A mountain relief service carries medicine, food and spares up tracks that vehicles can't reach. Its carriers walk for hours with heavy loads, and it loses many working days to bad backs and knees. It needs an unpowered load-carrying exoskeleton with its own insulated delivery box. The weight should reach the ground without passing through the wearer's spine and legs, while the wearer still walks, climbs and kneels.

Carriers share the sets, so the next wearer must be able to reset leg and back length on the track. They work in rain and mud and wear their own boots. The service repairs the sets in its own workshop and pays for every part. Worn pivots, pads and padding must therefore be replaceable there with hand tools.

The service will take 100 sets a year. The maker is a small orthopaedic-equipment workshop with two fitters. It can't spend more than €500 on tooling for any one part.

| Need | Target or limit |
|---|---|
| Goods carried | 40 kg |
| Mass without box | 4 kg at most |
| Mass of empty box | 2 kg at most |
| Room in box | 40 litres at least |
| Wearer's height | 165 to 185 cm, length reset without tools |
| Wearer's waist | up to 1,000 mm |
| Boot, across the heel | up to 96 mm |
| Knee bend; thigh raised forward | 100° each at least |
| Width over the hips, standing | 600 mm at most |
| Removing the box | without tools |
| Cost to make | €6,000 at most |

---

**What 40 kg does to a walking frame**

1. **Load cases.** The goods weigh 392 N. A 40-litre box behind the wearer puts their centre 184 mm behind the back posts and 289 mm behind the hip axis. Each leg frame stands 215 mm from the middle.
   - Shelf root: 392 × 0.184 = 72 N m.
   - Pitch at the hips: 392 × 0.289 = 113 N m.
   - One leg, with the set's own estimated 6.9 kg: 46.9 × 9.81 = 460 N.
   - Roll on that leg: 460 × 0.215 = 99 N m.

**A path past the spine**

2. **One strut outside each leg.** A second strut inside would rub between the legs. It would also add 151 g of tube a leg before any joint, which a 4 kg limit can't spare.

3. **Aluminium tube.** Carbon would save about 130 g over the four struts (301 g × 43%). The cost aim decides for drawn 6061, which needs only a saw and a drilling jig. The thigh strut is 40 × 20 × 1 mm. The full 99 N m gives 158 MPa at its rivet-nut holes, against a yield of about 240. But each step repeats it, and the hole about doubles the ±79 MPa swing, past 6061's fatigue strength of some 97: the wall there must be thickened.

4. **A braced shelf.** A plain cantilever would pass 36 N m through each arm's root. A brace to the post turns this into a push of 196 N × 184 / 54 mm = 0.67 kN. That is 15 MPa in the brace's slotted 44 mm². Arms and braces are 4 mm 7075. The deck is 2 mm 5052 with four folded lips.

5. **Back frame.** Square 20 mm posts slide in 25 mm rails, 200 mm apart. Bonded 7075 cores take the preload of the bolts that cross the hollow posts. A milled yoke, 9 mm thick and 44 mm high, joins posts and hips.

**Hips that move but still carry**

6. **Separate axes.** A single ball joint would be lighter, but it would leave all 99 N m of roll with the wearer. Separate pins let each axis have its own stop.
   - *Swivel*, which sets hip width: an M6 screw at 7 N m clamps with 5.8 kN at 45 mm radius. With friction of 0.1 on two faces it holds 52 N m. A stride should ask 28 at most, still to be tested.
   - *Abduction*: free outward to 30°. Inward, a urethane buffer of 55 Shore D gives about 10 N m when upright and 18.5 more a degree. At 5° that is 10 + 5 × 18.5 = 102.5 N m against 99 N m of roll, too close to call until the rate is measured. One of 90 Shore A would push an upright leg only half as hard, but at 5° it would take 46 N m and leave 53 with the wearer.
   - *Flexion*: free to 120° forward. The rear stop, at 30°, sees 113 N m / 30 mm = 3.8 kN, or 6.6 MPa on its 22 × 26 mm pad.
   - *Thigh rotation*: 25° each way on a hollow 20 mm stem. 113 N m over 645 mm³ is 175 MPa, against about 500 for 7075. Fatigue at its root has still to be worked out.

**A knee that stands straight without a lock**

7. **Four-bar linkage.** A single hinge must lie behind the load line to stay straight under load. At 23 mm behind, it would shift the calf cuff 2 × 23 × sin 35° = 26 mm against the shin at 70° of bend. Four equal 34 mm links put the turning centre 23 mm behind the line only when the leg is straight, and keep the drift within 10 mm up to 70°. Under 392 N they press the knee on its stop with 9 N m.

8. **Lengths.** Sliders lock in 10 mm steps. The thigh goes 50 mm shorter to 40 longer, the shank 30 shorter to 40 longer and the back 30 each way. Each leg has 6 mm ball lock pins, which can't leave unless a button is pressed. One leg's 460 N bears on the 1 mm strut walls at 38 MPa.

**Ground contact beside the boot**

9. **Ankle.** A spherical bearing would add a second free turn about the leg, so the shank could spin between hip and foot. Two crossed 6 mm pins allow 15° of roll each way, 25° toe up and 40° toe down.

10. **Foot.** A bracket stands on a 3.5 mm heel plate that the wearer's own heel holds down. The nylon heel cup is 98 mm wide inside. A 5 mm rubber pad under the plate takes the wear.

**What touches the wearer, and the box**

11. **Harness.** Half-shell cuffs with foam liners hold thigh and calf. A lumbar plate, padded belt, shoulder pads and back pad hold the frame. Side-release buckles and hook and loop let the wearer out.

12. **Box.** Fabric over foil-faced foam board, on a plywood floor, gives 306 × 388 × 386 mm inside. Two pegs locate it. Two wing screws, a buckled front strap and two ties hold it.

13. **Bought parts.** Bushes, buffers, lock pins, clips, buckles, tapes, inserts and screws are bought. There are no cables or hoses, only lanyards on the six lock pins.

**Making**

- Fittings: milled 7075, anodised. At 100 sets a year no forging or casting die pays. Many are profiled on a carrier that is then faced off.
- Tubes: sawn and drilled, so every feature is a hole straight through a wall.
- Nylon parts: sintered PA12. These are 18 kinds, and the €500 limit rules out a mould for any of them. Hollow shapes need openings for loose powder.
- Deck and back plate: laser-cut, then folded or rolled.
- Pins: stainless 420, turned, hardened and ground, with clip grooves.
- Foam: die-cut flat. Webbing and cloth: cut flat and sewn. Stop and ground pads: cut from sheet. The box's plywood floor: laser-cut and varnished.

**Assembly**

1. Press in bushes, and set rivet nuts and inserts.
2. Bond and pin the sliders to their fittings. Add collars and guides, then enter them in the struts until the collars snap in.
3. Pin the knee blocks and links, then bond and screw them into the struts. Add the hip forks and blocks, then the cuffs with their liners and straps.
4. Join each post to its rail and horn, bolt the posts to the yoke, then add shelf and braces.
5. Pin on hips, legs and ankles, then screw on the feet. The ankle pin's head faces inboard, where the heel cup traps it.
6. Fit back plate, lumbar plate, belt, pads and harness straps, then the box.
7. Weigh the set and proof-load it at 60 kg on a dummy.

For service, pivots come apart at their clips, except the thigh rotation, whose spring pin is driven out. The foot is unscrewed before the ankle pin is drawn. Cuff liners peel off to reach the cuff screws.

**Check against the brief**

The model that follows doesn't have the lighter hips, knees and back frame that the mass limit calls for, nor the other changes named below, and this holds up its release.

- 40 kg of goods: not shown. Once the thigh struts are thickened, to be tested at the proof load.
- Mass without box: **missed**, at an estimated 5.4 kg against 4. Strong hips and knees cost more than the limit allows. Carbon struts would win back only 0.13 of the 1.4 kg. How the rest can come out of hips, knees and back frame has still to be worked out, part by part against the loads above. Otherwise, will the service take a heavier set?
- Empty box: estimated 1.5 kg, to be weighed.
- Room: met, 45.8 litres.
- Height: met by these sums, to be tried on the shortest and tallest. The hip axis sets from 885 to 1,045 mm. At 0.53 of stature, plus some 30 mm of boot heel and 8.5 of plate and pad, wearers need 913 to 1,019. The knee sets from 500 to 570 mm where, at 0.285 of stature, they need 509 to 566. The shank struts are 297 mm long for this: with 35 mm less, the frame's hip would lie about 9 mm low at 185 cm, and its knee about 31 mm low. From hip to shoulder, at 0.288 of stature, they differ by 29 mm each way, and the back sets 30. Only hip width needs a key.
- Waist: met, about 1,150 mm (791 inside the pad, plus some 180 from each strap tail).
- Boot: met, with 2 mm to spare.
- Knee: met, 120°.
- Hip: 120° at the joint. With the thigh at its shortest, the room between cuff and belly is to be tested.
- Width: met, 533 mm at the widest swivel setting.
- Box off without tools: met, with wing screws, buckles and hook and loop.
- Workshop repair: **missed** for the shoulder pads, the rest to be tested. Bushes need a vice, the stem bush in its blind bore a puller, and the adhesive of ground pads, stops and buffers must cure. The shoulder pads' straps are sewn round the horns' bars; a buckle must replace that seam.
- Cost: not costed. Drawn tube and mould-free nylon serve it. Parts, fitters' hours for 100 sets, and jigs and foam dies (€500 each at most) must be priced.
- Rain and mud: not shown. The bushes are unsealed, and all but the stem bushes are steel-backed, so seals and rustproof bushes must be chosen.
- Insulation: not shown for 5 mm walls and a 3 mm lid. How long, and at what temperature, must medicine keep?

Weak spots to settle before release:
- The hips swing freely, so the wearer's shoulders and lower back hold the 113 N m of pitch. The shoulder straps together may pull 280 N, still to be tested. Carriers are taught at their first fitting to lean 20° forward: the goods' centre, 378 mm above the hip axis, then lies 289 × cos 20° − 378 × sin 20° = 142 mm behind it, which halves the pitch to 56 N m. The rest still loads the spine: a hip spring or a closer box must be worked out.
- Past about 6° of bend the knee no longer supports itself, so in climbing and kneeling the wearer's own legs take part of the load. An unpowered set can't lift its own load: each 200 mm step takes 460 × 0.2 = 92 J from the wearer. Carriers must try steps and kneeling with the full 40 kg, after a spring for the bent knee has been designed.

Weak spots still open:
- The abduction axis lies some 130 mm outboard of the wearer's hip. In a 16° side step the frame's leg is 130 × sin 16° = 36 mm too long, so its knee must bend, well past 6°. The knee spring must carry there too.
- Buffer rate and clamp friction are handbook values, to be measured. A buffer of another hardness fits the same seat.

design.py (build123d, millimetres) builds the pieces and their assembly, and ends with product, the parts list, where each made piece names the folder of its shop programs. Its other words: bodies: what moves as one, the first standing still; joins: how the copies of a body hold; joints: a tree, each at 0 in the pose drawn; stops: copies that meet at the end of a range; loops: pins that close a linkage; cables: drawn only; order: each copy with the way it comes from, and how far; show: about six seconds of the product at work; stands: false if it is held, hung or bolted down; bends: pressed aside as the other moves; carries: the load of its use; yearly: how many are made in a year; spec: the ratings, loads, sizes and flows of such a product; tools: tool points with their payload; balances: it walks, flies, swims or balances. Part 1 of 4:

FILE: design.py
"""Passive load-carrying exoskeleton: an estimated 5.4 kg without its box (limit 4), 40 kg payload, a four-bar linkage in each knee, with its delivery box.

x is forward, z is up, and the right leg stands at -y. Handed pieces are drawn for the right side.
"""
import math
from collections import namedtuple
from functools import cache

from build123d import *


Section = namedtuple("Section", "w h r wall")
Pin = namedtuple("Pin", "d grip head bore groove clip_d clip_t")
Band = namedtuple("Band", "width t behind ahead edges", defaults=[None])
Cuff = namedtuple("Cuff", "strut z ahead radius taper lean swing medial trim strap liner screws ribs outline frames windows vents")
Buckle = namedtuple("Buckle", "strap w h length socket slot bar wall mouth loop socket_slots")

# ---- Axes
LEG_Y = 215  # plane of each leg's struts
THIGH_X, SHANK_X = 10, -10
HIP_Z, KNEE_Z, ANKLE_Z = 965, 530, 85
SWIVEL_X, SWIVEL_Y, YOKE_Z = -74, 145, 1085
ABDUCTION_Z, ROLL_Z = 1020, 110
SWIVEL, ABDUCTION, ADDUCTION = 20, 30, 15  # degrees
FLEXION, EXTENSION, TWIST, KNEE_BEND = 120, 30, 25, 120  # degrees; the hip's stop lies beyond any stride, and the knee's just before its cuffs meet
ROLL, TOE_UP, TOE_DOWN = 15, 25, 40  # degrees
THIGH_SET, SHANK_SET, BACK_SET, SET_PITCH = (-50, 40), (-30, 40), (-30, 30), 10  # length settings

# ---- Fits and fastenings
END_PLAY, RUN_PLAY, SLIDE_PLAY, LEAD_IN = 0.4, 0.03, 0.3, 0.4
BUSH_MOUTH = 1  # chamfer of a seat, for the radius under the flange of an ISO 3547 wrapped bush
BOND_GAP, PRINT_GAP, PUSH_GAP = 0.2, 0.4, 0.1  # between a tube and a milled fitting, a printed one, and a thin liner
M4_CLEAR, M5_CLEAR, M6_CLEAR, M4_SINK = 4.5, 5.5, 6.6, 9.2
LOCK_HOLE, LEG_LOCK_HOLE, RIVET_NUT_HOLE, M4_HEAD_ROOM, SPRING_PIN_D = 5.1, 6.1, 6, 9, 4
INSERT_D, INSERT_L = 5, 6  # the insert's hole; its knurl is 0.5 larger and melts into the wall
WASHER_D, WASHER_T, M6_WASHER_T, FLANGE_T = 12, 1, 1.6, 1
SWIVEL_PIN = Pin(8, 44.4, 12, 5, 7, 14, 0.9)  # grooves for DIN 6799 clips
ABDUCTION_PIN = Pin(8, 38.4, 12, 4, 7, 14, 0.9)
HIP_PIN = Pin(10, 37.4, 15, 6, 8, 16, 1)
KNEE_PIN = Pin(6, 32.4, 10, 0, 5, 11, 0.7)
PIVOT_PIN = KNEE_PIN._replace(grip=22.4)  # both axes of the ankle
PIN_HEAD_T, PIN_TAIL = 1.5, 3

# ---- Telescopes
THIGH_STRUT, THIGH_SLIDER = Section(40, 20, 6, 1), Section(35, 15, 3.5, 1.5)
SHANK_STRUT, SHANK_SLIDER = Section(35, 20, 6, 1), Section(30, 15, 3.5, 1.2)
RAIL, POST = Section(25, 25, 5.5, 1), Section(20, 20, 3, 2)
LIP_T, LINER_L, SHOE_L, SHOE_CAP = 3, 44, 30, 2
CATCH_W, CATCH_L, CATCH_T, CATCH_AT, BARB = 10, 18, 1.6, 14, 0.7  # the liners' snap arms
CORD_D, CORD_EYE, CORD_OUT, CORD_SAG = 1, 2, 4, 32  # lanyards of the lock pins
THIGH_FOOT_Z, THIGH_TOP_Z, THIGH_LOCK_Z, HOUSING_FOOT_Z = 590, 844, 833, 897
SHANK_FOOT_Z, SHANK_TOP_Z, SHANK_LOCK_Z, ANKLE_TOP_Z = 156, 453, 183, 123
THIGH_SLIDER_Z = THIGH_TOP_Z - LINER_L - THIGH_SET[1] - SHOE_L
SHANK_SLIDER_Z = SHANK_FOOT_Z + LINER_L + SHANK_SET[1] + SHOE_L
PLUG_L, HIP_PLUG_L, PLUG_SCREWS, PLUG_PIN, PLUG_WALL = 20, 29, (5.5, 14.5), 6, 2
CLAMP_W, CLAMP_T, CLAMP_H, CLAMP_RIB = 40, 24, 56, 4
GRIP_T, GRIP_EYE, GRIP_OUTLINE = 16, (7, -21), [(0, -26), (16, -26, 2), (14, 22, 6), (8, 29, 2), (0, 29)]
KNOB_D, KNOB_L, PIN_TIP, BALL_D, BALL_OUT = 10, 9, 5, 2, 0.45  # the back's detent pins
LOCK_D, LOCK_TIP, LOCK_OUT, LOCK_HEAD_D, LOCK_HEAD_L, BUTTON_D, BUTTON_TRAVEL = 6, 7, 0.5, 12, 13, 6, 2.5  # the legs' ball lock pins

# ---- Back frame and shelf
BACK_X, BACK_Y = -95, 100  # spacing of the rails
POST_FOOT_Z, CORE_TOP_Z, RAIL_FOOT_Z, RAIL_TOP_Z, BACK_LOCK_Z = 1013, 1137, 1161, 1420, 1171
CORE_WINDOW, CORE_BRIDGE = 12, 11
POST_TOP_Z = RAIL_FOOT_Z + LINER_L + BACK_SET[1] + SHOE_L
PLATE_SCREWS_Z = (POST_TOP_Z + SHOE_CAP - BACK_SET[0] + RIVET_NUT_HOLE / 2, 1403)  # the lower rivet nut is also the back's lower stop
PLATE_W, PLATE_T, PLATE_FOOT_Z, PLATE_FLAT, PLATE_R, PLATE_CURL = 226, 1, 1287, 126, 100, 35
PLATE_HOLES = [(z - PLATE_FOOT_Z, y) for z in PLATE_SCREWS_Z for y in (-BACK_Y, BACK_Y)]
PLATE_WINDOW, PLATE_WINDOWS = (72, 44, 10), [(x, y) for x in (36, 92) for y in (-42, 42)]
SLEEVE_T, SLEEVE_H, EYE_BAR, EYE_LUG = 2, 92, 7, 4.5  # the side straps' bars, outboard of each rail
HORN_ROWS = [(0, 25, 5), (30, 29, 3), (60, 42, 2)]  # height, depth, wall
HORN_WALL, HORN_PLUG, SADDLE_L, SADDLE_AT = 2, 28, 62, 40
ANCHOR_BACK, ANCHOR_LAP, CHEEK_T = 5, 45, 5  # the shoulder strap's bar behind the pad
CHEEK_OUTLINE = [(-10, 9, 4), (-0.3, 9, 3), (-0.3, 0), (24, 0), (24, -3), (10, -14, 4), (-10, -4, 6)]
TIE_X, TIE_Y, TIE_Z, TIE_W, TIE_L, TIE_LOOP = -18.5, -27, 1465, 20, 55, 4.3  # the bar beside each horn that the box is tied to
SHELF_Z, SHELF_PIN_Z, BRACE_FOOT_Z, ARM_T = 1143, 1108, 1036, 4
ARM_OUTLINE = [(9, -12, 8), (9, 12, 8), (-132, 35, 20), (-198, 35, 2), (-198, 29, 2), (-125, 3, 25), (-88, 3, 40)]
ARM_WINDOWS = [((-15, 2), (-27, 4.5), 12), ((-43, 7.5), (-55, 9.5), 12), ((-71, 12.5), (-83, 15), 12), ((-134, 21), (-148, 23), 12)]  # the bridges between them carry the arm's shear
BRACE_TOP, BRACE_W, BRACE_SLOT, DECK_SCREWS = (-100, 15), 18, 7, [(-162, 24), (-120, 24)]
BRACE_RISE = SHELF_PIN_Z + BRACE_TOP[1] - BRACE_FOOT_Z
BRACE_L = math.hypot(BRACE_TOP[0], BRACE_RISE)
DECK_X, DECK_L, DECK_W, DECK_T, DECK_R, DECK_NOTCH = -231, 118, 2 * BACK_Y + POST.h, 2, 2, 5
END_LIP, SIDE_LIP, SIDE_LIP_X, SIDE_LIP_L = 13, 17, -13, 78
LIP_TAPER_L, LIP_TAPER_H = 22, 8  # the side lips taper with the arms' tips
DECK_EAR_L, DECK_EAR_H = 10, 8.6  # the ends of the front lip stand on the arms
DECK_WINDOW, DECK_WINDOWS_Y = (88, 40, 14), (-50, 0, 50)
PEGS, PEG_D, PEG_H = [(-45, -92), (-45, 92)], 8, 4  # they locate the box on the deck
WING_SCREWS, TEE_NUT_HOLE = [(20, -86), (20, 86)], 6.5  # they draw its floor down, 82 ahead of the shelf's tips

# ---- Pelvis and hip
YOKE_H, YOKE_T, YOKE_R, YOKE_BOLTS = 44, 9, 11, (-13, 13)
YOKE_HOLE, YOKE_PITCH, YOKE_HOLES = 24, 31, 6
LUMBAR_H, LUMBAR_T, LUMBAR_RIB, LUMBAR_WRAP, LUMBAR_SCREWS = 90, 2.5, 1.5, 25, (-15, 15)
SWIVEL_FLOOR, SWIVEL_STOP, POCKET_R = 12.2, (7.3, YOKE_R), 3.2
QUADRANT_R, QUADRANT_T, QUADRANT_W, QUADRANT_HOLE = 45, 4, 14, (26, 14)  # the swivel sets the width over the hips, and is clamped at this radius
LINK_H, LINK_R, LINK_T, LINK_PAD_T, LINK_SLANT, HIP_FLOOR = 28, 9, 9, 10, -56, 10.5
HIP_POST_W, HIP_POST_R, HIP_POST_FACE, HIP_POST_BELLY, LINK_FACE, LINK_SCREWS, LINK_LEDGE = 38, 9, -19, -22, -12.5, (-10, 10), 4
TONGUE_W, NECK_W, NECK_T, EYE_R, EYE_T, SIDE_STOP = 26, 19, 13, 10.5, 26, (6, 11)
# The adduction buffer gives 1100 N/mm, or 18.5 N m a degree. On one leg it takes all 99 N m of roll, from goods and set together, at a walk's 5 degrees.
BUFFER_D, BUFFER_L, BUFFER_ARM, BUFFER_SEAT, BUFFER_SQUEEZE = 25, 25, 31, 1.5, 0.3
BUFFER_Y = -HIP_FLOOR - BUFFER_SEAT
FORK_R, FORK_T, FORK_FLOOR, FORK_DROP, FORK_HEEL, FORK_HEEL_T = 13, 37, 19, 31, 44, 4
STEM_D, STEM_L, STEM_BORE, STEM_ROOT, TWIST_PIN_DROP = 20, 32, 13, 2, 17
PAD_T, HIP_STOP_T, PAD_PROUD, HIP_PAD_L, HIP_PAD_AT = 3, 4, 2.5, 22, 30
BARREL_D, BARREL_BORE, BARREL_RIB = 30, 23, 8
THRUST_T = (BARREL_BORE - STEM_D) / 2
HOUSING_TOP_Z, BARREL_DEEP = HIP_Z - FORK_DROP - THRUST_T, STEM_L - 1

# ---- Knee, as (x, z) about the wearer's knee. Four equal links keep the calf cuff within 10 mm of the shin through the 70 degrees of a walk.
# With the leg straight their lines cross 23 mm behind the line from hip to ankle, so load holds the knee on its stop.
KNEE_LINK_L, UPPER_REAR, REAR_SLANT, UPPER_FRONT, FRONT_SLANT = 34, (-24, -13), -97, (-5, -17), -31
BLOCK_T, BLOCK_WEB, COLLAR_H, COLLAR_PROUD, DRAIN_D, DRAIN_L = 16, 2, 9, 1, 4, 35
SIDE_LINK_T, LINK_BOSS, LINK_WAIST = 7, 6.5, 7
STRAIGHT_PAD, BENT_PAD, KNEE_PAD_L = (24, -17), (-11, 22), 14  # where the stop pads lie on the upper block
UPPER_OUTLINE = [(BENT_PAD[0], 51), (BENT_PAD[0], 12.5, 3), (-31, 9, 12), (-31, -18.5, 6.5), (-3, -24.5, 7), (10, STRAIGHT_PAD[1], 10), (35, STRAIGHT_PAD[1], 3), (35, -2, 20), (29, 30, 40), (31, 51)]
UPPER_POCKET = [(-5.5, 48, 3.5), (-5.5, 30, 20), (-2.5, 12, 20), (3, -12.5, 8), (30.5, -12.5, 3.5), (30.5, -2, 16), (24, 30, 40), (25.5, 48, 3.5)]
UPPER_VENTS = [(20, 9), (20, 18)]
LOWER_OUTLINE = [(-29, -68), (9, -68), (31, -37, 8), (31, STRAIGHT_PAD[1] - PAD_T, 1), (19, STRAIGHT_PAD[1] - PAD_T, 1), (17, -37, 10), (2, -56, 8), (-15, -56, 8)]
BENT_STOP = (15.5, 26)  # the lower block's rear eye meets its pad between these heights

# ---- Ankle and foot, about the floor under the ankle axis
ROLL_FLOOR, ROLL_EAR_R, ROLL_TONGUE, ANKLE_FLOOR, CROSS_W, CROSS_T, CROSS_TOP, BRACKET_T = 8.5, 7.5, 12, 11, 24, 16, 14.5, 6
ANKLE_EYE_D, ANKLE_T = 15, PIVOT_PIN.grip - END_PLAY  # the bracket's eye is as wide as the roll tongue, as both pass the leg's twist
SMALL_SLOT = ROLL_TONGUE + 2 * FLANGE_T + END_PLAY
SOLE_T, SOLE_X, SOLE_L, HEEL_SCREWS, HEEL_SCREW_Z = 5, 10, 58, (-14, 14), 19
TREAD, TREAD_PITCH = (44, 5), (14, 54)  # slots in the ground pad
BRACKET_WINDOW = [(-13, 28, 4), (26, 28, 4), (13, 72, 4), (-10, 72, 4)]
STIRRUP_T, STIRRUP_L, STIRRUP_WALL, STIRRUP_TAB, STIRRUP_R = 3.5, 42, 6, 3, 7
HEEL_R, HEEL_X, CUP_T, CUP_GAP = 49, 1, 2, 15  # a boot up to 96 across the heel
FOOT_Y = CUP_GAP + CUP_T + HEEL_R
CUP_SEAT, CUP_FOOT_Z = FOOT_Y - BRACKET_T / 2 - STIRRUP_WALL, SOLE_T + STIRRUP_T
CUP_OUTLINE = [(-55, 55), (-20, 55, 6), (-19, CUP_FOOT_Z, 2), (39, CUP_FOOT_Z, 2), (41, 41, 20), (76, 79, 2), (50, 103, 2), (30, 93, 20), (-22, 96, 20), (-55, 96)]
CUP_WINDOW = [(-10, 42, 4), (24, 79, 4), (-10, 79, 6)]
INSTEP_AT, INSTEP_RISE, INSTEP_REACH, INSTEP_R, INSTEP_BAR, INSTEP_LAP, SLOT_W = (62, 90), 47, 3, 18, 10, 40, 9
CUP_RIB, CUP_RIB_L, CUP_BEAD = 5, 62, 4  # a bead runs round the rim

# ---- Cuffs: side outlines about the strut's centre line
CUFF_T, CUFF_RIB, SADDLE_T, CUFF_SEAT, CUFF_BOSS, CUFF_LINER_T, CLOTH_T = 2, 4, 5, 3.5, 20, 6, 1
CLAW_T, CLAW_REACH, SPINE_W = 3, 3, 6  # the saddles reach past the strut's middle
LOOP_OUT, LOOP_BAR, LOOP_DEEP, STRAP_RUN = 5, 4, 8, 18
THIGH_CUFF = Cuff(
    THIGH_STRUT, 715, 13, 98, 5, 3, 0, 62, 16, 96, 120, (-85, -45), (-97, -65, 0, 70),
    [(-115, 60), (-88, 60, 20), (-20, 96, 10), (22, 96, 10), (108, 54, 20), (130, 54), (130, -70), (92, -70, 20), (22, -115, 10), (0, -115, 10), (-86, -68, 20), (-115, -68)],
    [[(18, 60, 4), (96, 26, 6), (87, -59, 6), (18, -83, 4)], [(-18, 60, 4), (-62, 42, 6), (-58, -68, 6), (-18, -83, 4)]],
    [[(25, 50, 3), (92, 21, 2), (25, 4, 3)], [(25, -13, 2), (88, 5, 3), (81, -38, 3)], [(25, -30, 3), (82, -53, 2), (25, -73, 3)],
     [(-25, 49, 4), (-55, 36, 4), (-51, -62, 4), (-25, -72, 4)]],
    [(-153, 20, 84)])
CALF_CUFF = Cuff(
    SHANK_STRUT, 354, 1, 72, 0, 0, 45, 85, 0, 92, 110, (-10, 30), (-70, -30, 10, 70),
    [(-95, 64), (-64, 64, 14), (-18, 90, 8), (18, 90, 8), (56, 62, 14), (90, 62), (90, -56), (48, -56, 14), (18, -90, 8), (-24, -90, 8), (-66, -70, 14), (-95, -70)],
    [[(15, 62, 4), (39, 51, 6), (39, -47, 6), (15, -66, 4)], [(-15, 66, 4), (-57, 50, 6), (-57, -34, 8), (-15, -62, 4)]],
    [[(22, 52, 4), (32, 46, 4), (32, -43, 4), (22, -52, 4)], [(-22, 56, 5), (-50, 44, 5), (-50, -28, 8), (-22, -48, 5)]],
    [(-130, 16, 50), (-156, 16, 70)])  # vents behind the calf

# ---- Harness
WEB_W, WEB_T, LAP_GAP, PAD_W, FOAM_T, COVER_T = 25, 1.2, 0.1, 60, 8, 0.5
TAPE_W, TAPE_T, TAPE_WRAP = 50, 1.5, 78  # hook and loop, drawn closed
SHOULDER_T = FOAM_T + COVER_T
BUCKLE_25 = Buckle(25, 31, 8, 49, 31, 3.5, 3.2, 1.4, 6, 2.8, 1)
BUCKLE_50 = Buckle(50, 57, 10, 88, 61, 4.6, 5, 1.8, 9, 3.8, 2)
LADDER_BAR, LADDER_PITCH, LADDER_UP, KEEPER_L = 3.6, 11, 100, 14
SHOULDER_END, CHEST_YAW, CHEST_X, CHEST_Z = (121, -92, 1282), 30, 146, 1296
SHOULDER_MOVES = [("run", 74), ("bend", -21, 175), ("turn", -22, 85), ("bend", -36, 60), ("turn", -11, 85), ("bend", -10, 60), ("turn", -17, 85), ("bend", -18, 60), ("run", 151)]
SIDE_SLOPE, SIDE_UP = 20, (12, 48)  # the side strap and the rib strap start so far above the pad's end
SIDE_MOVES = [("run", 30), ("bend", -60, 90, -SIDE_SLOPE), ("run", 56), ("bend", -41, 70, -SIDE_SLOPE), ("run", 42)]
TAIL_L, INSTEP_TAIL, CHEST_TAIL = 204, 55, 55
BELT_Z, BELT_W, BELT_T, BELT_R, BELT_FLAT, BELT_LAP, BELT_TAIL = 1098, 66, 1.5, 99, 58, 125, 120  # both tails let out, for waists to 1150
BELT_KEEPER_AT = 32  # degrees round the hip from the front
HIP_PAD_T, HIP_PAD_ROWS = 10, [(85, -65, 68), (102, -65, 33), (135, -65, 33), (150, -36, 33), (175, -36, 38)]  # degrees round the hip, lower and upper edge
BACK_PAD_T, BACK_PAD_RIM = 6, 4  # the pad stands over the back plate's edges

# ---- Box
BOX_L, BOX_W, BOX_H, BOX_R = 318, 400, 401, 15
LID_T, LID_R, LID_FLAP, LID_SKIRT, BINDING_W = CLOTH_T, 12, 24, 70, 17
LID_OPEN, LID_TAPE = 120, (20, 300, 2)  # degrees, and the strip that shuts the rear flap
POCKET_T, HANDLE_T, POCKET_TOP, TAG, TAG_Z, HANDLE_Z = CLOTH_T, 2, 238, (30, 35, 4), 270, 224
BOX_STRAP_X, BOX_BUCKLE_Z, CUSHION, CUSHION_T, CUSHION_Z = 88, 150, (270, 226, 20), 12, 175
CUSHION_LAND, CUSHION_NOTCH, CUSHION_WINDOW = (-32, 68), 40, (230, 124, 16)  # it bears on the rails between these heights
BOX_X = BACK_X - RAIL.w / 2 - CUSHION_T - BOX_L / 2
BOARD_T, LID_BOARD_T, FLOOR_T, FLOOR_HOLE, FLOOR_GRID = 5, 3, 6, 56, (68, 94, 4, 4)

UP, DOWN, OUT, IN, FORE, AFT = (0, 0, 0), (180, 0, 0), (90, 0, 0), (-90, 0, 0), (0, 90, 0), (0, -90, 0)
ON, UNDER = (Align.CENTER, Align.CENTER, Align.MIN), (Align.CENTER, Align.CENTER, Align.MAX)


# ================================================================ Sketches
def sin(angle):
    return math.sin(math.radians(angle))


def cos(angle):
    return math.cos(math.radians(angle))


def heading(a, b):
    return math.degrees(math.atan2(b[1] - a[1], b[0] - a[0]))


def outline(corners):
    """A polygon through corners (x, y), each rounded if it is given as (x, y, radius)."""
    if sum(a[0] * b[1] - a[1] * b[0] for a, b in zip(corners, corners[1:] + corners[:1])) < 0:
        corners = corners[::-1]
    points, ends = [Vector(*c[:2]) for c in corners], []
    with BuildSketch() as sketch:
        with BuildLine():
            for k, (corner, p) in enumerate(zip(corners, points)):
                back, on = (points[k - 1] - p).normalized(), (points[(k + 1) % len(points)] - p).normalized()
                radius, half = sum(corner[2:]), back.get_angle(on) / 2
                ends.append([p + way * (radius * cos(half) / sin(half)) for way in (back, on)])
                if radius:
                    ThreePointArc(ends[k][0], p + (back + on).normalized() * (radius / sin(half) - radius), ends[k][1])
            for k in range(len(ends)):
                if (ends[k][0] - ends[k - 1][1]).length > 1e-6:
                    Line(ends[k - 1][1], ends[k][0])
        make_face()
    return sketch.sketch


def rounded(section, grow=0.0):
    """A tube's outside, grown or shrunk all round."""
    with BuildSketch() as sketch:
        RectangleRounded(section.w + 2 * grow, section.h + 2 * grow, section.r + grow)
    return sketch.sketch


def plug(section, gap=BOND_GAP):
    return rounded(section, -section.wall - gap / 2)


def stop_flat(floor, toward, *spans):
    """Points on the flat of a tongue that lands on its fork's floor at the end of the swing."""
    return [(floor * cos(toward) - s * sin(toward), floor * sin(toward) + s * cos(toward)) for s in spans]


def fork_room(floor, toward, reach=70):
    """All that lies on the pin's side of a fork's floor."""
    return outline(stop_flat(floor, toward, -reach, reach) + stop_flat(-reach, toward, reach, -reach))


def settings(span):
    return range(span[0], span[1] + 1, SET_PITCH)


def polar(start, length, angle):
    return start[0] + length * cos(angle), start[1] + length * sin(angle)


LOWER_REAR, LOWER_FRONT = polar(UPPER_REAR, KNEE_LINK_L, REAR_SLANT), polar(UPPER_FRONT, KNEE_LINK_L, FRONT_SLANT)


def knee_swing(bend):
    """How far the front links turn on the thigh for this bend of the knee."""
    base = (Vector(LOWER_REAR) - Vector(LOWER_FRONT)).rotate(Axis.Z, -bend)
    reach = Vector(UPPER_REAR) - Vector(UPPER_FRONT) - base
    opening = math.degrees(math.acos(reach.length / (2 * KNEE_LINK_L)))
    return round(FRONT_SLANT + opening - heading((0, 0), tuple(reach)), 1)


def on_bent_shank(point):
    """The point of the shank that comes to this point of the thigh when the knee is fully bent."""
    pin = Vector(UPPER_FRONT) + (Vector(LOWER_FRONT) - Vector(UPPER_FRONT)).rotate(Axis.Z, -knee_swing(KNEE_BEND))
    return tuple(Vector(LOWER_FRONT) + (Vector(point) - pin).rotate(Axis.Z, KNEE_BEND))[:2]


# ================================================================ Straps and pads
# A band runs along x and lies between z = 0 and its thickness. From its origin it goes both ways by moves:
# ("run", length), ("bend", degrees toward +z, inner radius), ("turn", degrees toward +y in its own plane, radius).
# A bend with a fourth figure is skewed by so many degrees, and winds like a helix.
def pivot(move, t):
    kind, angle, radius, skew = (*move, 0)[:4]
    way = math.copysign(1, angle)
    if kind == "turn":
        return Axis((0, way * radius, 0), (0, 0, way))
    return Axis((0, 0, radius + t if angle > 0 else -radius), (way * sin(skew), -way * cos(skew), 0))


def along(moves, t):
    """Where a band has got to after these moves."""
    place = Location()
    for move in moves:
        if move[0] == "run":
            place = place * Pos(move[1], 0, 0)
        else:
            axis, skew = pivot(move, t), sum(move[3:])
            climb = math.radians(move[1]) * (move[2] + t / 2) * sin(skew) / cos(skew)
            place = place * Location(axis.position + axis.direction * climb, axis.direction, abs(move[1])) * Location(-axis.position)
    return place


def make_band(band):
    moves, place = band.behind[::-1] + band.ahead, along(band.behind[::-1], band.t).inverse()
    edges = band.edges or [(-band.width / 2, band.width / 2)] * (len(moves) + 1)
    with BuildPart() as strip:
        for move, first, last in zip(moves, edges, edges[1:]):
            plain = first == last and len(move) < 4
            for share in (0,) if plain else (0, 0.25, 0.5, 0.75, 1):
                low, high = (a + (b - a) * share for a, b in zip(first, last))
                there = place * along([(move[0], move[1] * share, *move[2:])] if share else [], band.t)
                with BuildSketch(Plane(there * Plane.YZ.location)):
                    with Locations(((low + high) / 2, band.t / 2)):
                        Rectangle(high - low, band.t)
            if not plain:
                loft()
            elif move[0] == "run":
                extrude(amount=move[1])
            else:
                revolve(axis=pivot(move, band.t).located(place), revolution_arc=abs(move[1]))
            place = place * along([move], band.t)
    return strip.part


def fold_flat(bar_r, lap, gap=LAP_GAP, slope=35, ease=2):
    """Round a bar and back onto the straight band."""
    drop = bar_r * (1 + cos(slope)) - gap - (ease + WEB_T) * (1 - cos(slope))
    return [("bend", 180 + slope, bar_r), ("run", drop / sin(slope)), ("bend", -slope, ease), ("run", lap)]


def fold_round(radius, reach, bar_r, wrap, t=WEB_T, gap=LAP_GAP):
    """From the end of a bend on to a bar, round it, and back over so many degrees of that bend."""
    rise, back_r = radius + t + bar_r, radius + t + gap
    apart = math.hypot(reach, rise)
    slope = math.degrees(math.acos((back_r - bar_r) / apart) - math.atan2(reach, rise))
    return [("run", reach), ("bend", 180 + slope, bar_r), ("run", math.sqrt(apart**2 - (back_r - bar_r) ** 2)), ("bend", wrap - slope, back_r)]


def bar_span(buckle):
    """From a closed buckle's middle to each strap bar."""
    return (buckle.length - buckle.bar) / 2


def cuff_strap_middle(cuff):
    """From the middle of a cuff's strap to the start of its bend."""
    run = (cuff.radius - cuff.strap * sin(cuff.taper)) / cos(cuff.taper) + LOOP_OUT - CLOTH_T - cuff.medial + STRAP_RUN
    return [("turn", cuff.taper, cuff.strap)] * bool(cuff.taper) + [("run", run)]


def cuff_tape_band(cuff):
    return Band(TAPE_W, TAPE_T, [("run", cuff_strap_middle(cuff)[-1][1] - 3)], [("bend", -TAPE_WRAP, cuff.medial - STRAP_RUN + CLOTH_T)])


def cuff_strap_band(cuff):
    """Each end turns round a bar of the shell and closes on the strap's own back."""
    corner = cuff.medial - STRAP_RUN
    half = [*cuff_strap_middle(cuff), ("bend", -90, corner), *fold_round(corner, STRAP_RUN + cuff.trim + LOOP_DEEP - 1, LOOP_BAR / 2 + 0.6, 90, CLOTH_T, TAPE_T), *cuff_tape_band(cuff).behind]
    return Band(cuff.strap, CLOTH_T, half, half)


def instep_band(tail=INSTEP_TAIL):
    """From a bar of the heel cup to the buckle. At the plug its tail sets the length; at the socket it has none, and is sewn."""
    at_buckle = fold_round(INSTEP_R, HEEL_R - WEB_T - INSTEP_R - bar_span(BUCKLE_25), BUCKLE_25.loop, INSTEP_LAP, gap=WEB_T + 2 * LAP_GAP)
    loose = [("run", 21), ("bend", 90 - INSTEP_LAP, 6), ("run", tail - 26)] * bool(tail)
    return Band(WEB_W, WEB_T, at_buckle + loose, [("bend", -90, INSTEP_R), *fold_round(INSTEP_R, INSTEP_REACH, INSTEP_BAR / 2, 90)])


SHOULDER_AT = Plane(SHOULDER_END, x_dir=(0, 0, -1), z_dir=(cos(CHEST_YAW), -sin(CHEST_YAW), 0)).location
SHOULDER_ROOT = SHOULDER_AT * along(SHOULDER_MOVES, FOAM_T).inverse()
LADDER_AT = SHOULDER_AT * Pos(-LADDER_UP, 0, SHOULDER_T)
SIDE_STRAP_AT, RIB_STRAP_AT = (SHOULDER_AT * Location((-up, 0, SHOULDER_T + WEB_T), SIDE_SLOPE - 90) for up in SIDE_UP)


def shoulder_pad_band():
    return Band(PAD_W, FOAM_T, [], SHOULDER_MOVES)


def over_shoulder(height):
    return [(kind, size, radius[0] + height) if kind == "bend" else (kind, size, *radius) for kind, size, *radius in SHOULDER_MOVES]


def shoulder_cover_band():
    return Band(PAD_W, COVER_T, [], over_shoulder(FOAM_T))


def shoulder_strap_band():
    """Its rear end goes round the horn's bar and is bar-tacked to itself through the pad."""
    anchor = [("run", ANCHOR_BACK), ("bend", -180, SHOULDER_T / 2), ("run", ANCHOR_BACK + ANCHOR_LAP)]
    return Band(WEB_W, WEB_T, anchor, [*over_shoulder(SHOULDER_T)[:-1], ("run", SHOULDER_MOVES[-1][1] - LADDER_UP), *fold_flat(LADDER_BAR / 2, 38)])


def adjuster_band():
    hem = [("bend", -188, WEB_T), ("run", KEEPER_L)]
    return Band(WEB_W, WEB_T, fold_flat(LADDER_BAR / 2, TAIL_L, WEB_T + 2 * LAP_GAP) + hem, [("run", LADDER_UP - LADDER_PITCH + 8)])


def side_strap_band():
    return Band(WEB_W, WEB_T, [("run", WEB_W / 2)], SIDE_MOVES + fold_flat(EYE_BAR / 2 + 0.3, 28))


def chest_strap_band(radius=12, lap=13):
    slant = (CHEST_X - SHOULDER_END[0] - SHOULDER_T * cos(CHEST_YAW)) / sin(CHEST_YAW)
    front = -SHOULDER_END[1] + SHOULDER_T * sin(CHEST_YAW) - slant * cos(CHEST_YAW) - bar_span(BUCKLE_25)
    ease = radius * sin(CHEST_YAW / 2) / cos(CHEST_YAW / 2)
    return Band(WEB_W, WEB_T, fold_flat(BUCKLE_25.loop, CHEST_TAIL), [("run", front - ease), ("bend", -CHEST_YAW, radius), ("run", slant - ease - PAD_W / 2 + lap)])


def belt_band():
    half = [("run", BELT_FLAT), ("bend", -180, BELT_R)]
    return Band(BELT_W, BELT_T, half, half)


def belt_strap_band():
    radius = BELT_R + BELT_T
    return Band(BUCKLE_50.strap, WEB_T, fold_round(radius, BELT_FLAT - bar_span(BUCKLE_50), BUCKLE_50.loop, BELT_TAIL), [("bend", -BELT_LAP, radius)])


def belt_keeper_band():
    """It holds a belt strap's tail down, and is sewn to the belt's edges."""
    half = [("run", BELT_W / 2 - WEB_T), ("bend", -90, WEB_T), ("run", WEB_T + LAP_GAP + BELT_T)]
    return Band(TIE_W, WEB_T, half, half)


def lumbar_band(width, t, radius):
    half = [("run", BELT_FLAT), ("bend", -LUMBAR_WRAP, radius)]
    return Band(width, t, half, half)


def hip_pad_band():
    turns = [0] + [row[0] for row in HIP_PAD_ROWS]
    half = [("run", BELT_FLAT)] + [("bend", a - b, BELT_R - HIP_PAD_T) for a, b in zip(turns, turns[1:])]
    edges = [row[1:] for row in HIP_PAD_ROWS[:1] + HIP_PAD_ROWS]
    return Band(None, HIP_PAD_T, half, half, edges[::-1] + edges[:1] + edges)


def back_plate_band():
    return Band(PLATE_W, PLATE_T, [], [("run", PLATE_FLAT), ("bend", PLATE_CURL, PLATE_R)])


def back_pad_band():
    rim = ("run", BACK_PAD_RIM)
    return Band(PLATE_W + 2 * BACK_PAD_RIM, BACK_PAD_T, [rim], [("run", PLATE_FLAT), ("bend", PLATE_CURL, PLATE_R - BACK_PAD_T), rim])


def box_shell_band():
    half = [("run", BOX_L / 2 - BOX_R), ("bend", 90, BOX_R - CLOTH_T), ("run", BOX_H - BOX_R - LID_R)]
    return Band(BOX_W, CLOTH_T, half, half)


def lid_band():
    flap = [("bend", -90, LID_R), ("run", LID_FLAP)]
    return Band(BOX_W + 2 * CLOTH_T, LID_T, [("run", BOX_L / 2 - LID_R + TAPE_T), *flap], [("run", BOX_L / 2 - LID_R), *flap])


def box_strap_band(radius=1.5):
    half = [("run", BOX_W / 2 + POCKET_T - radius), ("bend", -90, radius), ("run", BOX_BUCKLE_Z + DECK_T - bar_span(BUCKLE_25) - radius), *fold_flat(BUCKLE_25.loop, 38)]
    return Band(WEB_W, WEB_T, half, half)


def buckle_tab_band():
    return Band(WEB_W, WEB_T, fold_flat(BUCKLE_25.loop, 10), [("run", POCKET_TOP - BOX_BUCKLE_Z - bar_span(BUCKLE_25))])


def handle_band():
    half = [("turn", 38, 60), ("run", 8), ("bend", -25, 10), ("run", 14), ("bend", 25, 10), ("run", 24)]
    return Band(WEB_W, HANDLE_T, half, half)


def lid_pull_band():
    half = [("run", 35), ("bend", -25, 10), ("run", 8), ("bend", 25, 10), ("run", 24)]
    return Band(TIE_W, WEB_T, half, half)


def box_tie_band():
    return Band(TIE_W, WEB_T, fold_flat(TIE_LOOP, TIE_L - 12, TAPE_T), [("run", TIE_L)])


def binding_band(length):
    """A straight tape that is folded over an edge and stitched to the panel on each side of it."""
    leg = ("run", BINDING_W - CLOTH_T)
    return Band(length, CLOTH_T, [leg], [("bend", -90, CLOTH_T), leg])


def make_right_shoulder_pad():
    return make_band(shoulder_pad_band())


def make_right_shoulder_cover():
    return make_band(shoulder_cover_band())


def make_right_shoulder_strap():
    return make_band(shoulder_strap_band())


def make_right_side_strap():
    return make_band(side_strap_band())


def make_left_shoulder_pad():
    return mirror(make_right_shoulder_pad(), Plane.XZ)


def make_left_shoulder_cover():
    return mirror(make_right_shoulder_cover(), Plane.XZ)


def make_left_shoulder_strap():
    return mirror(make_right_shoulder_strap(), Plane.XZ)


def make_left_side_strap():
    return mirror(make_right_side_strap(), Plane.XZ)


def make_chest_strap():
    return make_band(chest_strap_band())


def make_adjuster_strap():
    return make_band(adjuster_band())


def make_strap_keeper():
    return make_panel(oblong(KEEPER_L, WEB_W + 6, 2), WEB_T)


def make_waist_belt():
    return make_band(belt_band())


def make_belt_strap():
    return make_band(belt_strap_band())


def make_belt_keeper():
    return make_band(belt_keeper_band())


def make_hip_pad():
    return make_band(hip_pad_band())


def make_back_pad():
    with BuildPart() as pad:
        add(make_band(back_pad_band()))
        with Locations(*PLATE_HOLES):  # room for the plate's screws
            Cylinder(6, BACK_PAD_T, align=ON, mode=Mode.SUBTRACT)
    return pad.part


def make_thigh_strap():
    return make_band(cuff_strap_band(THIGH_CUFF))


def make_calf_strap():
    return make_band(cuff_strap_band(CALF_CUFF))


def make_instep_strap():
    return make_band(instep_band())


def make_instep_tab():
    return make_band(instep_band(0))


# ================================================================ Telescopes
def make_tube(section, length, holes):
    """A drawn tube on z = 0. holes: (height, diameter, the wall that each goes through)."""
    with BuildPart() as tube:
        extrude(rounded(section), length)
        extrude(rounded(section, -section.wall), length, mode=Mode.SUBTRACT)
        for z, d, *walls in holes:
            with Locations(*[Location((0, 0, z), wall) for wall in walls]):
                Cylinder(d / 2, section.w, align=ON, mode=Mode.SUBTRACT)
    return tube.part


def make_thigh_strut():
    length = THIGH_TOP_Z - THIGH_FOOT_Z
    holes = [(z, M4_CLEAR, OUT) for z in PLUG_SCREWS] + [(THIGH_LOCK_Z - THIGH_FOOT_Z, LEG_LOCK_HOLE, FORE, AFT)]
    holes += [(THIGH_CUFF.z + z - THIGH_FOOT_Z, RIVET_NUT_HOLE, IN) for z in THIGH_CUFF.screws]
    return make_tube(THIGH_STRUT, length, holes + [(length - CATCH_AT, LOCK_HOLE, OUT, IN)])


def make_shank_strut():
    length = SHANK_TOP_Z - SHANK_FOOT_Z
    holes = [(length - z, M4_CLEAR, OUT) for z in PLUG_SCREWS] + [(SHANK_LOCK_Z - SHANK_FOOT_Z, LEG_LOCK_HOLE, FORE, AFT)]
    holes += [(CALF_CUFF.z + z - SHANK_FOOT_Z, RIVET_NUT_HOLE, IN) for z in CALF_CUFF.screws]
    return make_tube(SHANK_STRUT, length, holes + [(CATCH_AT, LOCK_HOLE, OUT, IN)])


def make_thigh_slider():
    length = HOUSING_FOOT_Z - THIGH_SLIDER_Z
    holes = [(THIGH_LOCK_Z - step - THIGH_SLIDER_Z, LEG_LOCK_HOLE, FORE, AFT) for step in settings(THIGH_SET)]
    return make_tube(THIGH_SLIDER, length, holes + [(length - PLUG_PIN, SPRING_PIN_D, FORE, AFT)])


def make_shank_slider():
    holes = [(SHANK_LOCK_Z + step - ANKLE_TOP_Z, LEG_LOCK_HOLE, FORE, AFT) for step in settings(SHANK_SET)]
    return make_tube(SHANK_SLIDER, SHANK_SLIDER_Z - ANKLE_TOP_Z, holes + [(PLUG_PIN, SPRING_PIN_D, FORE, AFT)])


def make_back_post():
    holes = [(BACK_LOCK_Z + step - POST_FOOT_Z, LOCK_HOLE, OUT, IN) for step in settings(BACK_SET)]
    holes += [(z - POST_FOOT_Z, M5_CLEAR, OUT, IN) for z in (BRACE_FOOT_Z, SHELF_PIN_Z)]
    holes += [(YOKE_Z + z - POST_FOOT_Z, M6_CLEAR, FORE, AFT) for z in YOKE_BOLTS]
    return make_tube(POST, POST_TOP_Z - POST_FOOT_Z, holes)


def make_back_rail():
    low, high = (z - RAIL_FOOT_Z for z in PLATE_SCREWS_Z)
    holes = [(BACK_LOCK_Z - RAIL_FOOT_Z, LOCK_HOLE, OUT, IN), (CATCH_AT, LOCK_HOLE, FORE, AFT), (low, RIVET_NUT_HOLE, FORE), (high, M4_CLEAR, FORE)]
    return make_tube(RAIL, RAIL_TOP_Z - RAIL_FOOT_Z, holes)


def make_catch(face):
    """A snap arm outside the tube's wall at y = face, with a ramped barb, and an eye for a lanyard at its root."""
    inside, r = face + PRINT_GAP / 2, (LOCK_HOLE - PRINT_GAP) / 2
    with BuildPart() as catch:
        with BuildSketch(Plane.YZ):
            add(outline([(inside, CATCH_AT - r), (face - BARB, CATCH_AT - r), (face - BARB, CATCH_AT - 0.5), (inside, CATCH_AT + r - 0.5)]))
        extrude(amount=CATCH_W, both=True)
        with Locations((0, face, CATCH_AT)):
            Cylinder(r - RUN_PLAY, CATCH_W, rotation=OUT, mode=Mode.INTERSECT)
        with BuildSketch(Plane.XZ.offset(-inside)):
            add(outline([(-CATCH_W / 2, 0), (CATCH_W / 2, 0), (CATCH_W / 2, CATCH_L, 4), (-CATCH_W / 2, CATCH_L, 4)]))
        extrude(amount=-CATCH_T)
        with BuildSketch():
            add(outline([(-CATCH_W / 2, face), (CATCH_W / 2, face), (CATCH_W / 2, face + CORD_OUT + 2.5, 4), (-CATCH_W / 2, face + CORD_OUT + 2.5, 4)]))
            with Locations((0, face + CORD_OUT)):
                Circle(CORD_EYE / 2, mode=Mode.SUBTRACT)
        extrude(amount=-LIP_T)
    return catch.part


def make_collar(outer, inner, lock):
    """A liner that snaps into the mouth of the outer tube (z = 0). With its two arms lifted, the telescope comes apart."""
    with BuildPart() as collar:
        extrude(plug(outer, PUSH_GAP), LINER_L)
        chamfer(collar.edges().group_by(Axis.Z)[-1], LEAD_IN)
        extrude(rounded(outer, SLEEVE_T), -LIP_T)
        extrude(rounded(inner, SLIDE_PLAY / 2), LINER_L, both=True, mode=Mode.SUBTRACT)
        chamfer(collar.faces().sort_by(Axis.Z)[0].inner_wires()[0].edges(), LEAD_IN)
        with Locations(Location((0, 0, lock), FORE), Location((0, 0, CATCH_AT), OUT)):  # for the lock pin, and for the powder behind the barbs
            Cylinder(M6_CLEAR / 2, 2 * outer.w, mode=Mode.SUBTRACT)
        with PolarLocations(0, 2):
            add(make_catch(outer.h / 2))
    return collar.part


def make_thigh_collar():
    return make_collar(THIGH_STRUT, THIGH_SLIDER, THIGH_TOP_Z - THIGH_LOCK_Z)


def make_shank_collar():
    return make_collar(SHANK_STRUT, SHANK_SLIDER, SHANK_LOCK_Z - SHANK_FOOT_Z)


def catch_notch():
    return oblong(CATCH_W + 2, 2 * (CATCH_L + 3), 4)


def make_shank_sleeve():
    """Bonded round the strut's mouth, with a rib behind."""
    with BuildPart() as sleeve:
        with BuildSketch():
            RectangleRounded(CLAMP_W, CLAMP_T, SHANK_STRUT.r + 1)
            with Locations((-CLAMP_W / 2, 0)):
                RectangleRounded(2 * CLAMP_RIB, 12, 2)
        extrude(amount=CLAMP_H)
        chamfer(sleeve.edges().group_by(Axis.Z)[-1], 0.8)
        extrude(rounded(SHANK_STRUT, PRINT_GAP / 2), CLAMP_H, mode=Mode.SUBTRACT)
        chamfer(sleeve.faces().sort_by(Axis.Z)[-1].inner_wires()[0].edges(), LEAD_IN)
        for way, d in ((FORE, LOCK_HEAD_D + 1), (AFT, LOCK_D + 3)):  # the lock pin's head and balls bear on the strut itself
            with Locations(Location((0, 0, SHANK_LOCK_Z - SHANK_FOOT_Z), way)):
                Cylinder(d / 2, CLAMP_W, align=ON, mode=Mode.SUBTRACT)
        with BuildSketch(Plane.XZ):
            add(catch_notch())
        extrude(amount=CLAMP_T, both=True, mode=Mode.SUBTRACT)
    return sleeve.part


def make_rail_collar():
    return make_collar(RAIL, POST, BACK_LOCK_Z - RAIL_FOOT_Z)


def gusset(foot):
    """A lug from a bar at the origin. It spreads to the rail's full width at foot, on the rail's axis."""
    reach, eye = math.hypot(foot.X, foot.Y), EYE_BAR / 2 + 1
    with BuildSketch() as lug, Locations(Rot(0, 0, heading((0, 0), tuple(foot)))):
        add(outline([(-eye, 1 - eye, eye - 0.5), (reach, -RAIL.w / 2), (reach, RAIL.w / 2), (-eye, eye - 1, eye - 0.5)]))
    return lug.sketch


def make_right_rail_sleeve():
    """Bonded round the rail's mouth. Its two bars stand square to the side strap and the rib strap, each between two gussets."""
    bars = [Pos(-BACK_X, BACK_Y, -RAIL_FOOT_Z) * at * along(SIDE_MOVES, WEB_T) * Pos(0, 0, WEB_T + EYE_BAR / 2 + 0.3) for at in (SIDE_STRAP_AT, RIB_STRAP_AT)]
    span = WEB_W + 2 + EYE_LUG
    with BuildPart() as sleeve:
        extrude(rounded(RAIL, SLEEVE_T), SLEEVE_H)
        with Locations(*bars):
            Cylinder(EYE_BAR / 2, span, rotation=OUT)
        for plane in [Plane(bar * Location((0, side * span / 2, 0), OUT)) for bar in bars for side in (-1, 1)]:
            with BuildSketch(plane):
                add(gusset(plane.to_local_coords(plane.intersect(Axis.Z))))
            extrude(amount=EYE_LUG / 2, both=True)
        extrude(rounded(RAIL, PRINT_GAP / 2), 2 * SLEEVE_H, both=True, mode=Mode.SUBTRACT)
        for way, d in ((OUT, KNOB_D + 1), (IN, 8)):  # the lock pin's knob and ball bear on the rail itself
            with Locations(Location((0, 0, BACK_LOCK_Z - RAIL_FOOT_Z), way)):
                Cylinder(d / 2, RAIL.h, align=ON, mode=Mode.SUBTRACT)
        with BuildSketch(Plane.YZ):
            add(catch_notch())
        extrude(amount=RAIL.w, both=True, mode=Mode.SUBTRACT)
    return sleeve.part


def make_left_rail_sleeve():
    return mirror(make_right_rail_sleeve(), Plane.XZ)


def make_shoe(outer, inner):
    """A cap that is bonded over the inner tube's end (z = 0). It guides that end, and meets the liner at the longest setting."""
    with BuildPart() as shoe:
        with BuildSketch(Plane.XY.offset(SHOE_CAP)):
            add(rounded(outer, -outer.wall - SLIDE_PLAY / 2))
        extrude(amount=-SHOE_CAP - SHOE_L)
        chamfer(shoe.edges().group_by(Axis.Z)[-1], 2 * LEAD_IN)
        extrude(rounded(inner, PRINT_GAP / 2), -SHOE_L, mode=Mode.SUBTRACT)
        extrude(rounded(inner, -SHOE_CAP), SHOE_CAP, mode=Mode.SUBTRACT)
    return shoe.part


def make_thigh_guide():
    return make_shoe(THIGH_STRUT, THIGH_SLIDER)


def make_shank_guide():
    return make_shoe(SHANK_STRUT, SHANK_SLIDER)


def make_post_guide():
    return make_shoe(RAIL, POST)


def make_lock_grip():
    """Pull grip on the shank's lock pin. Its hollow back nests on the sleeve, so it can't turn; the button lies sunk in a dip for the thumb."""
    with BuildPart() as grip:
        with BuildSketch(Plane.XZ):
            add(outline([(x or -2, *rest) for x, *rest in GRIP_OUTLINE]))
        extrude(amount=GRIP_T / 2, both=True)
        fillet([e for f in grip.faces().filter_by(Axis.Y) for e in f.edges() if e.center().X > 0], 1.5)
        with BuildSketch():
            with Locations((-CLAMP_W / 2, 0)):
                RectangleRounded(CLAMP_W + PRINT_GAP, CLAMP_T + PRINT_GAP, SHANK_STRUT.r + 1)
        extrude(amount=CLAMP_H, both=True, mode=Mode.SUBTRACT)
        with BuildSketch(Plane.XZ.offset(GRIP_T / 2), Plane.XZ.offset(-GRIP_T / 2)):  # finger hollows
            with Locations((7, 17), (7, -16.5)):
                RectangleRounded(8, 15, 3)
        extrude(amount=4, both=True, mode=Mode.SUBTRACT)
        with Locations((GRIP_EYE[0], 0, GRIP_EYE[1])):
            Cylinder(CORD_EYE / 2, GRIP_T, rotation=OUT, mode=Mode.SUBTRACT)
        Cylinder((LOCK_HEAD_D + PRINT_GAP) / 2, CLAMP_W, rotation=FORE, mode=Mode.SUBTRACT)
        with Locations((LOCK_HEAD_L + (SHANK_STRUT.w - CLAMP_W) / 2 + LOCK_HEAD_D + 1, 0)):
            Cylinder(LOCK_HEAD_D, GRIP_T, rotation=OUT, mode=Mode.SUBTRACT)
    return grip.part


# ================================================================ Back frame and shelf
def make_post_plug():
    """A metal core, bonded into the post. It bears the bolts' preload, and carries the post's bending past their holes."""
    across, fore = [z - POST_FOOT_Z for z in (BRACE_FOOT_Z, SHELF_PIN_Z)], [YOKE_Z + z - POST_FOOT_Z for z in YOKE_BOLTS]
    side, top = POST.w / 2 - POST.wall - BOND_GAP / 2, CORE_TOP_Z - POST_FOOT_Z
    half = [(POST.w / 2 + 1, -LIP_T, 1), (POST.w / 2 + 1, 0), (side - 1, 0, 1.6), (side - 1, 4, 1.6), (side, 6), (side, top, 2)]
    with BuildPart() as core:
        with BuildSketch(Plane.XZ):
            add(outline(half + [(-x, *rest) for x, *rest in half[::-1]]))
        extrude(amount=side, both=True)
        chamfer([e for f in core.faces().filter_by(Axis.Y) for e in f.edges()], 0.6)
        with BuildSketch(Plane.XZ):
            for low, high in ((0, across[0]), (across[0], fore[0]), fore, (across[1], top + 3)):
                with Locations((0, (low + high) / 2)):
                    RectangleRounded(CORE_WINDOW, high - low - CORE_BRIDGE, POCKET_R)
            with Locations(*[(0, z) for z in across]):
                Circle(M5_CLEAR / 2)
        extrude(amount=POST.h, both=True, mode=Mode.SUBTRACT)
        with Locations(*[Location((0, 0, z), FORE) for z in fore]):
            Cylinder(M6_CLEAR / 2, POST.w, mode=Mode.SUBTRACT)
    return core.part

@cache
def make_right_shoulder_horn():
    """The top of the rail, which curves over toward the shoulder. It has a bar for the shoulder strap, and one for the box's tie, a finger's width off its side."""
    saddle, channel = Pos(-BACK_X, BACK_Y, -RAIL_TOP_Z) * SHOULDER_ROOT, WEB_W + 2
    ends = [TIE_Z - RAIL_TOP_Z - step + math.copysign((TIE_W + EYE_LUG) / 2 + 0.5, -step) for step in BACK_SET]
    with BuildPart() as horn:
        for z, depth, _ in HORN_ROWS:
            with BuildSketch(Plane.XY.offset(z)), Locations(((depth - RAIL.w) / 2, 0)):
                add(rounded(RAIL._replace(w=depth)))
        with BuildSketch(Plane(saddle)), Locations((SADDLE_AT, 0)):
            RectangleRounded(SADDLE_L, channel + 2 * CHEEK_T - 1, RAIL.r)
        loft()
        extrude(plug(RAIL, PRINT_GAP), -HORN_PLUG)
        chamfer(horn.edges().group_by(Axis.Z)[0], 2 * LEAD_IN)
        with BuildSketch(*[Plane(saddle * Location((0, side * (channel + CHEEK_T) / 2, 0), OUT)) for side in (-1, 1)]):
            add(outline(CHEEK_OUTLINE))
        extrude(amount=CHEEK_T / 2, both=True)
        with Locations(saddle * Pos(-ANCHOR_BACK, 0, SHOULDER_T / 2)):
            Cylinder(SHOULDER_T / 2 - RUN_PLAY, channel + CHEEK_T, rotation=OUT)
        with Locations((TIE_X, TIE_Y, sum(ends) / 2)):  # the tie slides along its bar as the back is set
            Cylinder(EYE_BAR / 2, ends[0] - ends[1])
        with BuildSketch(*[Plane.XY.offset(z) for z in ends]), Locations((TIE_X, TIE_Y)):
            add(gusset(Vector(-TIE_X, -TIE_Y)))
        extrude(amount=EYE_LUG / 2, both=True)
        with Locations(saddle * Pos(SADDLE_AT, 0, 0)):  # the strap's end lies in a channel under the pad
            Box(2 * SADDLE_L, channel, WEB_T + 2 * LAP_GAP, align=UNDER, mode=Mode.SUBTRACT)
        for z, depth, wall in HORN_ROWS:
            with BuildSketch(Plane.XY.offset(z)), Locations(((depth - RAIL.w) / 2, 0)):
                RectangleRounded(depth - 2 * wall, RAIL.h - 2 * wall, 3.5)
        with BuildSketch(Plane(saddle * Pos(SADDLE_AT - HORN_WALL, 0, -2 * HORN_WALL))):
            RectangleRounded(SADDLE_L - 6 * HORN_WALL, channel - 2, 3.5)
        loft(mode=Mode.SUBTRACT)
        bore = RAIL.h - 2 * HORN_ROWS[0][2]
        for z, depth in ((0, bore), (-10, bore - 4), (-HORN_PLUG, bore - 4)):  # the powder leaves this way, behind the insert
            with BuildSketch(Plane.XY.offset(z)), Locations(((depth - bore) / 2, 0)):
                RectangleRounded(depth, bore, 3.5)
        loft(ruled=True, mode=Mode.SUBTRACT)
        with Locations(Location((0, 0, PLATE_SCREWS_Z[1] - RAIL_TOP_Z), FORE)):
            Cylinder(INSERT_D / 2, RAIL.w, align=ON, mode=Mode.SUBTRACT)
    return horn.part


def make_left_shoulder_horn():
    return mirror(make_right_shoulder_horn(), Plane.XZ)


def back_plate_holes():
    with BuildSketch() as sketch:
        with Locations(*PLATE_WINDOWS):
            RectangleRounded(*PLATE_WINDOW, rotation=90)
        with Locations(*PLATE_HOLES):
            Circle(M4_CLEAR / 2)
    return sketch.sketch


def make_back_plate():
    with BuildPart() as plate:
        add(make_band(back_plate_band()))
        extrude(back_plate_holes(), PLATE_T, mode=Mode.SUBTRACT)
    return plate.part


def make_shelf_arm():
    with BuildPart() as arm:
        with BuildSketch(Plane.XZ):
            add(outline(ARM_OUTLINE))
        extrude(amount=ARM_T / 2, both=True)
        chamfer([e for f in arm.faces().filter_by(Axis.Y) for e in f.edges()], LEAD_IN)
        with BuildSketch(Plane.XZ):
            for a, b, width in ARM_WINDOWS:
                with Locations((Vector(a) + Vector(b)) / 2):
                    SlotCenterToCenter(math.dist(a, b), width, rotation=heading(a, b))
            with Locations((0, 0), BRACE_TOP):
                Circle(M5_CLEAR / 2)
            with Locations(*DECK_SCREWS):
                Circle(M4_CLEAR / 2)
        extrude(amount=ARM_T, both=True, mode=Mode.SUBTRACT)
    return arm.part


def make_shelf_brace():
    with BuildPart() as brace:
        with BuildSketch():
            with Locations((BRACE_L / 2, 0)):
                SlotCenterToCenter(BRACE_L, BRACE_W)
                with GridLocations(BRACE_L / 2 - 10, 0, 2, 1):
                    SlotOverall(BRACE_L / 2 - 16, BRACE_SLOT, mode=Mode.SUBTRACT)
        extrude(amount=ARM_T)
        Cylinder(BRACE_W / 2 - 1, ARM_T, align=UNDER)  # boss that stands on the post
        with Locations((0, 0), (BRACE_L, 0)):
            Hole(M5_CLEAR / 2)
    return brace.part


def deck_holes():
    with BuildSketch() as sketch:
        with Locations(*[(0, y) for y in DECK_WINDOWS_Y]):
            RectangleRounded(*DECK_WINDOW)
        with Locations(*PEGS):
            Circle(M4_CLEAR / 2)
        with Locations(*WING_SCREWS):
            Circle(M5_CLEAR / 2)
    return sketch.sketch


def make_shelf_deck():
    with BuildPart() as deck:
        # Four lips, folded down. The box's front strap passes under the deck, between the side lips and the front one.
        for plane, span, length, lip in ((Plane.XZ, DECK_L, DECK_W - 2 * DECK_NOTCH, END_LIP), (Plane.YZ.offset(SIDE_LIP_X), DECK_W, SIDE_LIP_L, SIDE_LIP)):
            a, b = span / 2, span / 2 - DECK_T
            with BuildSketch(plane):
                add(outline([(-a, -lip), (-a, 0, DECK_R + DECK_T), (a, 0, DECK_R + DECK_T), (a, -lip),
                             (b, -lip), (b, -DECK_T, DECK_R), (-b, -DECK_T, DECK_R), (-b, -lip)]))
            extrude(amount=length / 2, both=True)
        with BuildSketch(Plane.XZ), Locations((DECK_L / 2, 0)):  # the front lip runs out into an ear over each arm
            add(outline([(-DECK_EAR_L, 0), (0, 0, DECK_R + DECK_T), (0, -DECK_EAR_H), (-DECK_T, -DECK_EAR_H), (-DECK_T, -DECK_T, DECK_R), (-DECK_EAR_L, -DECK_T)]))
        extrude(amount=DECK_W / 2 + ARM_T, both=True)
        with BuildSketch(Plane.XZ), Locations((SIDE_LIP_X - SIDE_LIP_L / 2, -SIDE_LIP)):
            add(outline([(0, 0), (LIP_TAPER_L, 0), (0, LIP_TAPER_H)]))
        extrude(amount=DECK_W / 2, both=True, mode=Mode.SUBTRACT)
        extrude(deck_holes(), -DECK_T, mode=Mode.SUBTRACT)
        with Locations(*[Location((BACK_X + x - DECK_X, 0, SHELF_PIN_Z + z - SHELF_Z), OUT) for x, z in DECK_SCREWS]):
            Cylinder(M4_CLEAR / 2, DECK_W, mode=Mode.SUBTRACT)
    return deck.part


# ================================================================ Pelvis and hip
def mouths(part, d, axis):
    """The two outer rims of the bores of this diameter."""
    rims = part.edges().filter_by(GeomType.CIRCLE).filter_by(lambda e: e.is_closed and abs(2 * e.radius - d) < 0.01).group_by(axis)
    return rims[0] + rims[-1]


KNUCKLE = stop_flat(SWIVEL_FLOOR, 90 - SWIVEL, -SWIVEL_STOP[1], -SWIVEL_STOP[0]) + stop_flat(SWIVEL_FLOOR, 90 + SWIVEL, *SWIVEL_STOP)
SWIVEL_CLAMP = polar((0, 0), QUADRANT_R, LINK_SLANT)


def quadrant():
    """About the right swivel axis: a fan with a curved slot for the clamp screw."""
    with BuildSketch() as fan:
        with BuildLine(mode=Mode.PRIVATE):
            path = CenterArc((0, 0), QUADRANT_R, LINK_SLANT - SWIVEL, 2 * SWIVEL)
        add(outline([(0, 0), *[polar((0, 0), QUADRANT_R, LINK_SLANT + turn) for turn in (-SWIVEL, SWIVEL)]]))
        with Locations(*[Rot(0, 0, LINK_SLANT + turn) * Pos(QUADRANT_R / 2, 0) for turn in (-SWIVEL, SWIVEL)]):
            Rectangle(QUADRANT_R, QUADRANT_W)
        SlotArc(path, QUADRANT_W)
        SlotArc(path, M6_CLEAR, mode=Mode.SUBTRACT)
        with Locations(polar((0, 0), QUADRANT_HOLE[0], LINK_SLANT)):
            Circle(QUADRANT_HOLE[1] / 2, mode=Mode.SUBTRACT)
    return fan.sketch


def make_pelvic_yoke():
    """Its origin is midway between the swivel axes. The upper ear of each fork runs out into a quadrant, to which the hip link is clamped."""
    front, roof = YOKE_T - YOKE_R, LINK_H / 2 + FLANGE_T
    end = [(front, BACK_Y + 10, 12), (YOKE_R, SWIVEL_Y - SWIVEL_FLOOR - 3, 6), (YOKE_R, SWIVEL_Y + YOKE_R, YOKE_R), (-YOKE_R, SWIVEL_Y + YOKE_R, YOKE_R)]
    with BuildPart() as yoke:
        extrude(outline(end + [(x, -y, r) for x, y, r in end[::-1]]), YOKE_H / 2, both=True)
        with BuildSketch(Plane.XY.offset(roof)):
            for side in (-1, 1):
                with Locations((0, side * SWIVEL_Y)):
                    add(fork_room(SWIVEL_FLOOR, -side * 90))
        extrude(amount=-2 * roof - END_PLAY, mode=Mode.SUBTRACT)
        with BuildSketch(Plane((0, -SWIVEL_Y, roof))):
            add(quadrant())
        fan = extrude(amount=QUADRANT_T, mode=Mode.PRIVATE)
        add(fan)
        mirror(fan, Plane.XZ)
        with BuildSketch(Plane.YZ):
            with GridLocations(YOKE_PITCH, 0, YOKE_HOLES, 1):
                Circle(YOKE_HOLE / 2)
            for side in (-1, 1):
                with Locations(*[(side * BACK_Y, z) for z in YOKE_BOLTS]):
                    Circle(3)  # M6
                with Locations(*[(side * YOKE_PITCH, z) for z in LUMBAR_SCREWS]):
                    Circle(2)  # M4
        extrude(amount=YOKE_R, both=True, mode=Mode.SUBTRACT)
        with GridLocations(0, 2 * SWIVEL_Y, 1, 2):
            Hole(SWIVEL_PIN.d / 2)
        chamfer(mouths(yoke, SWIVEL_PIN.d, Axis.Z), LEAD_IN)
    return yoke.part
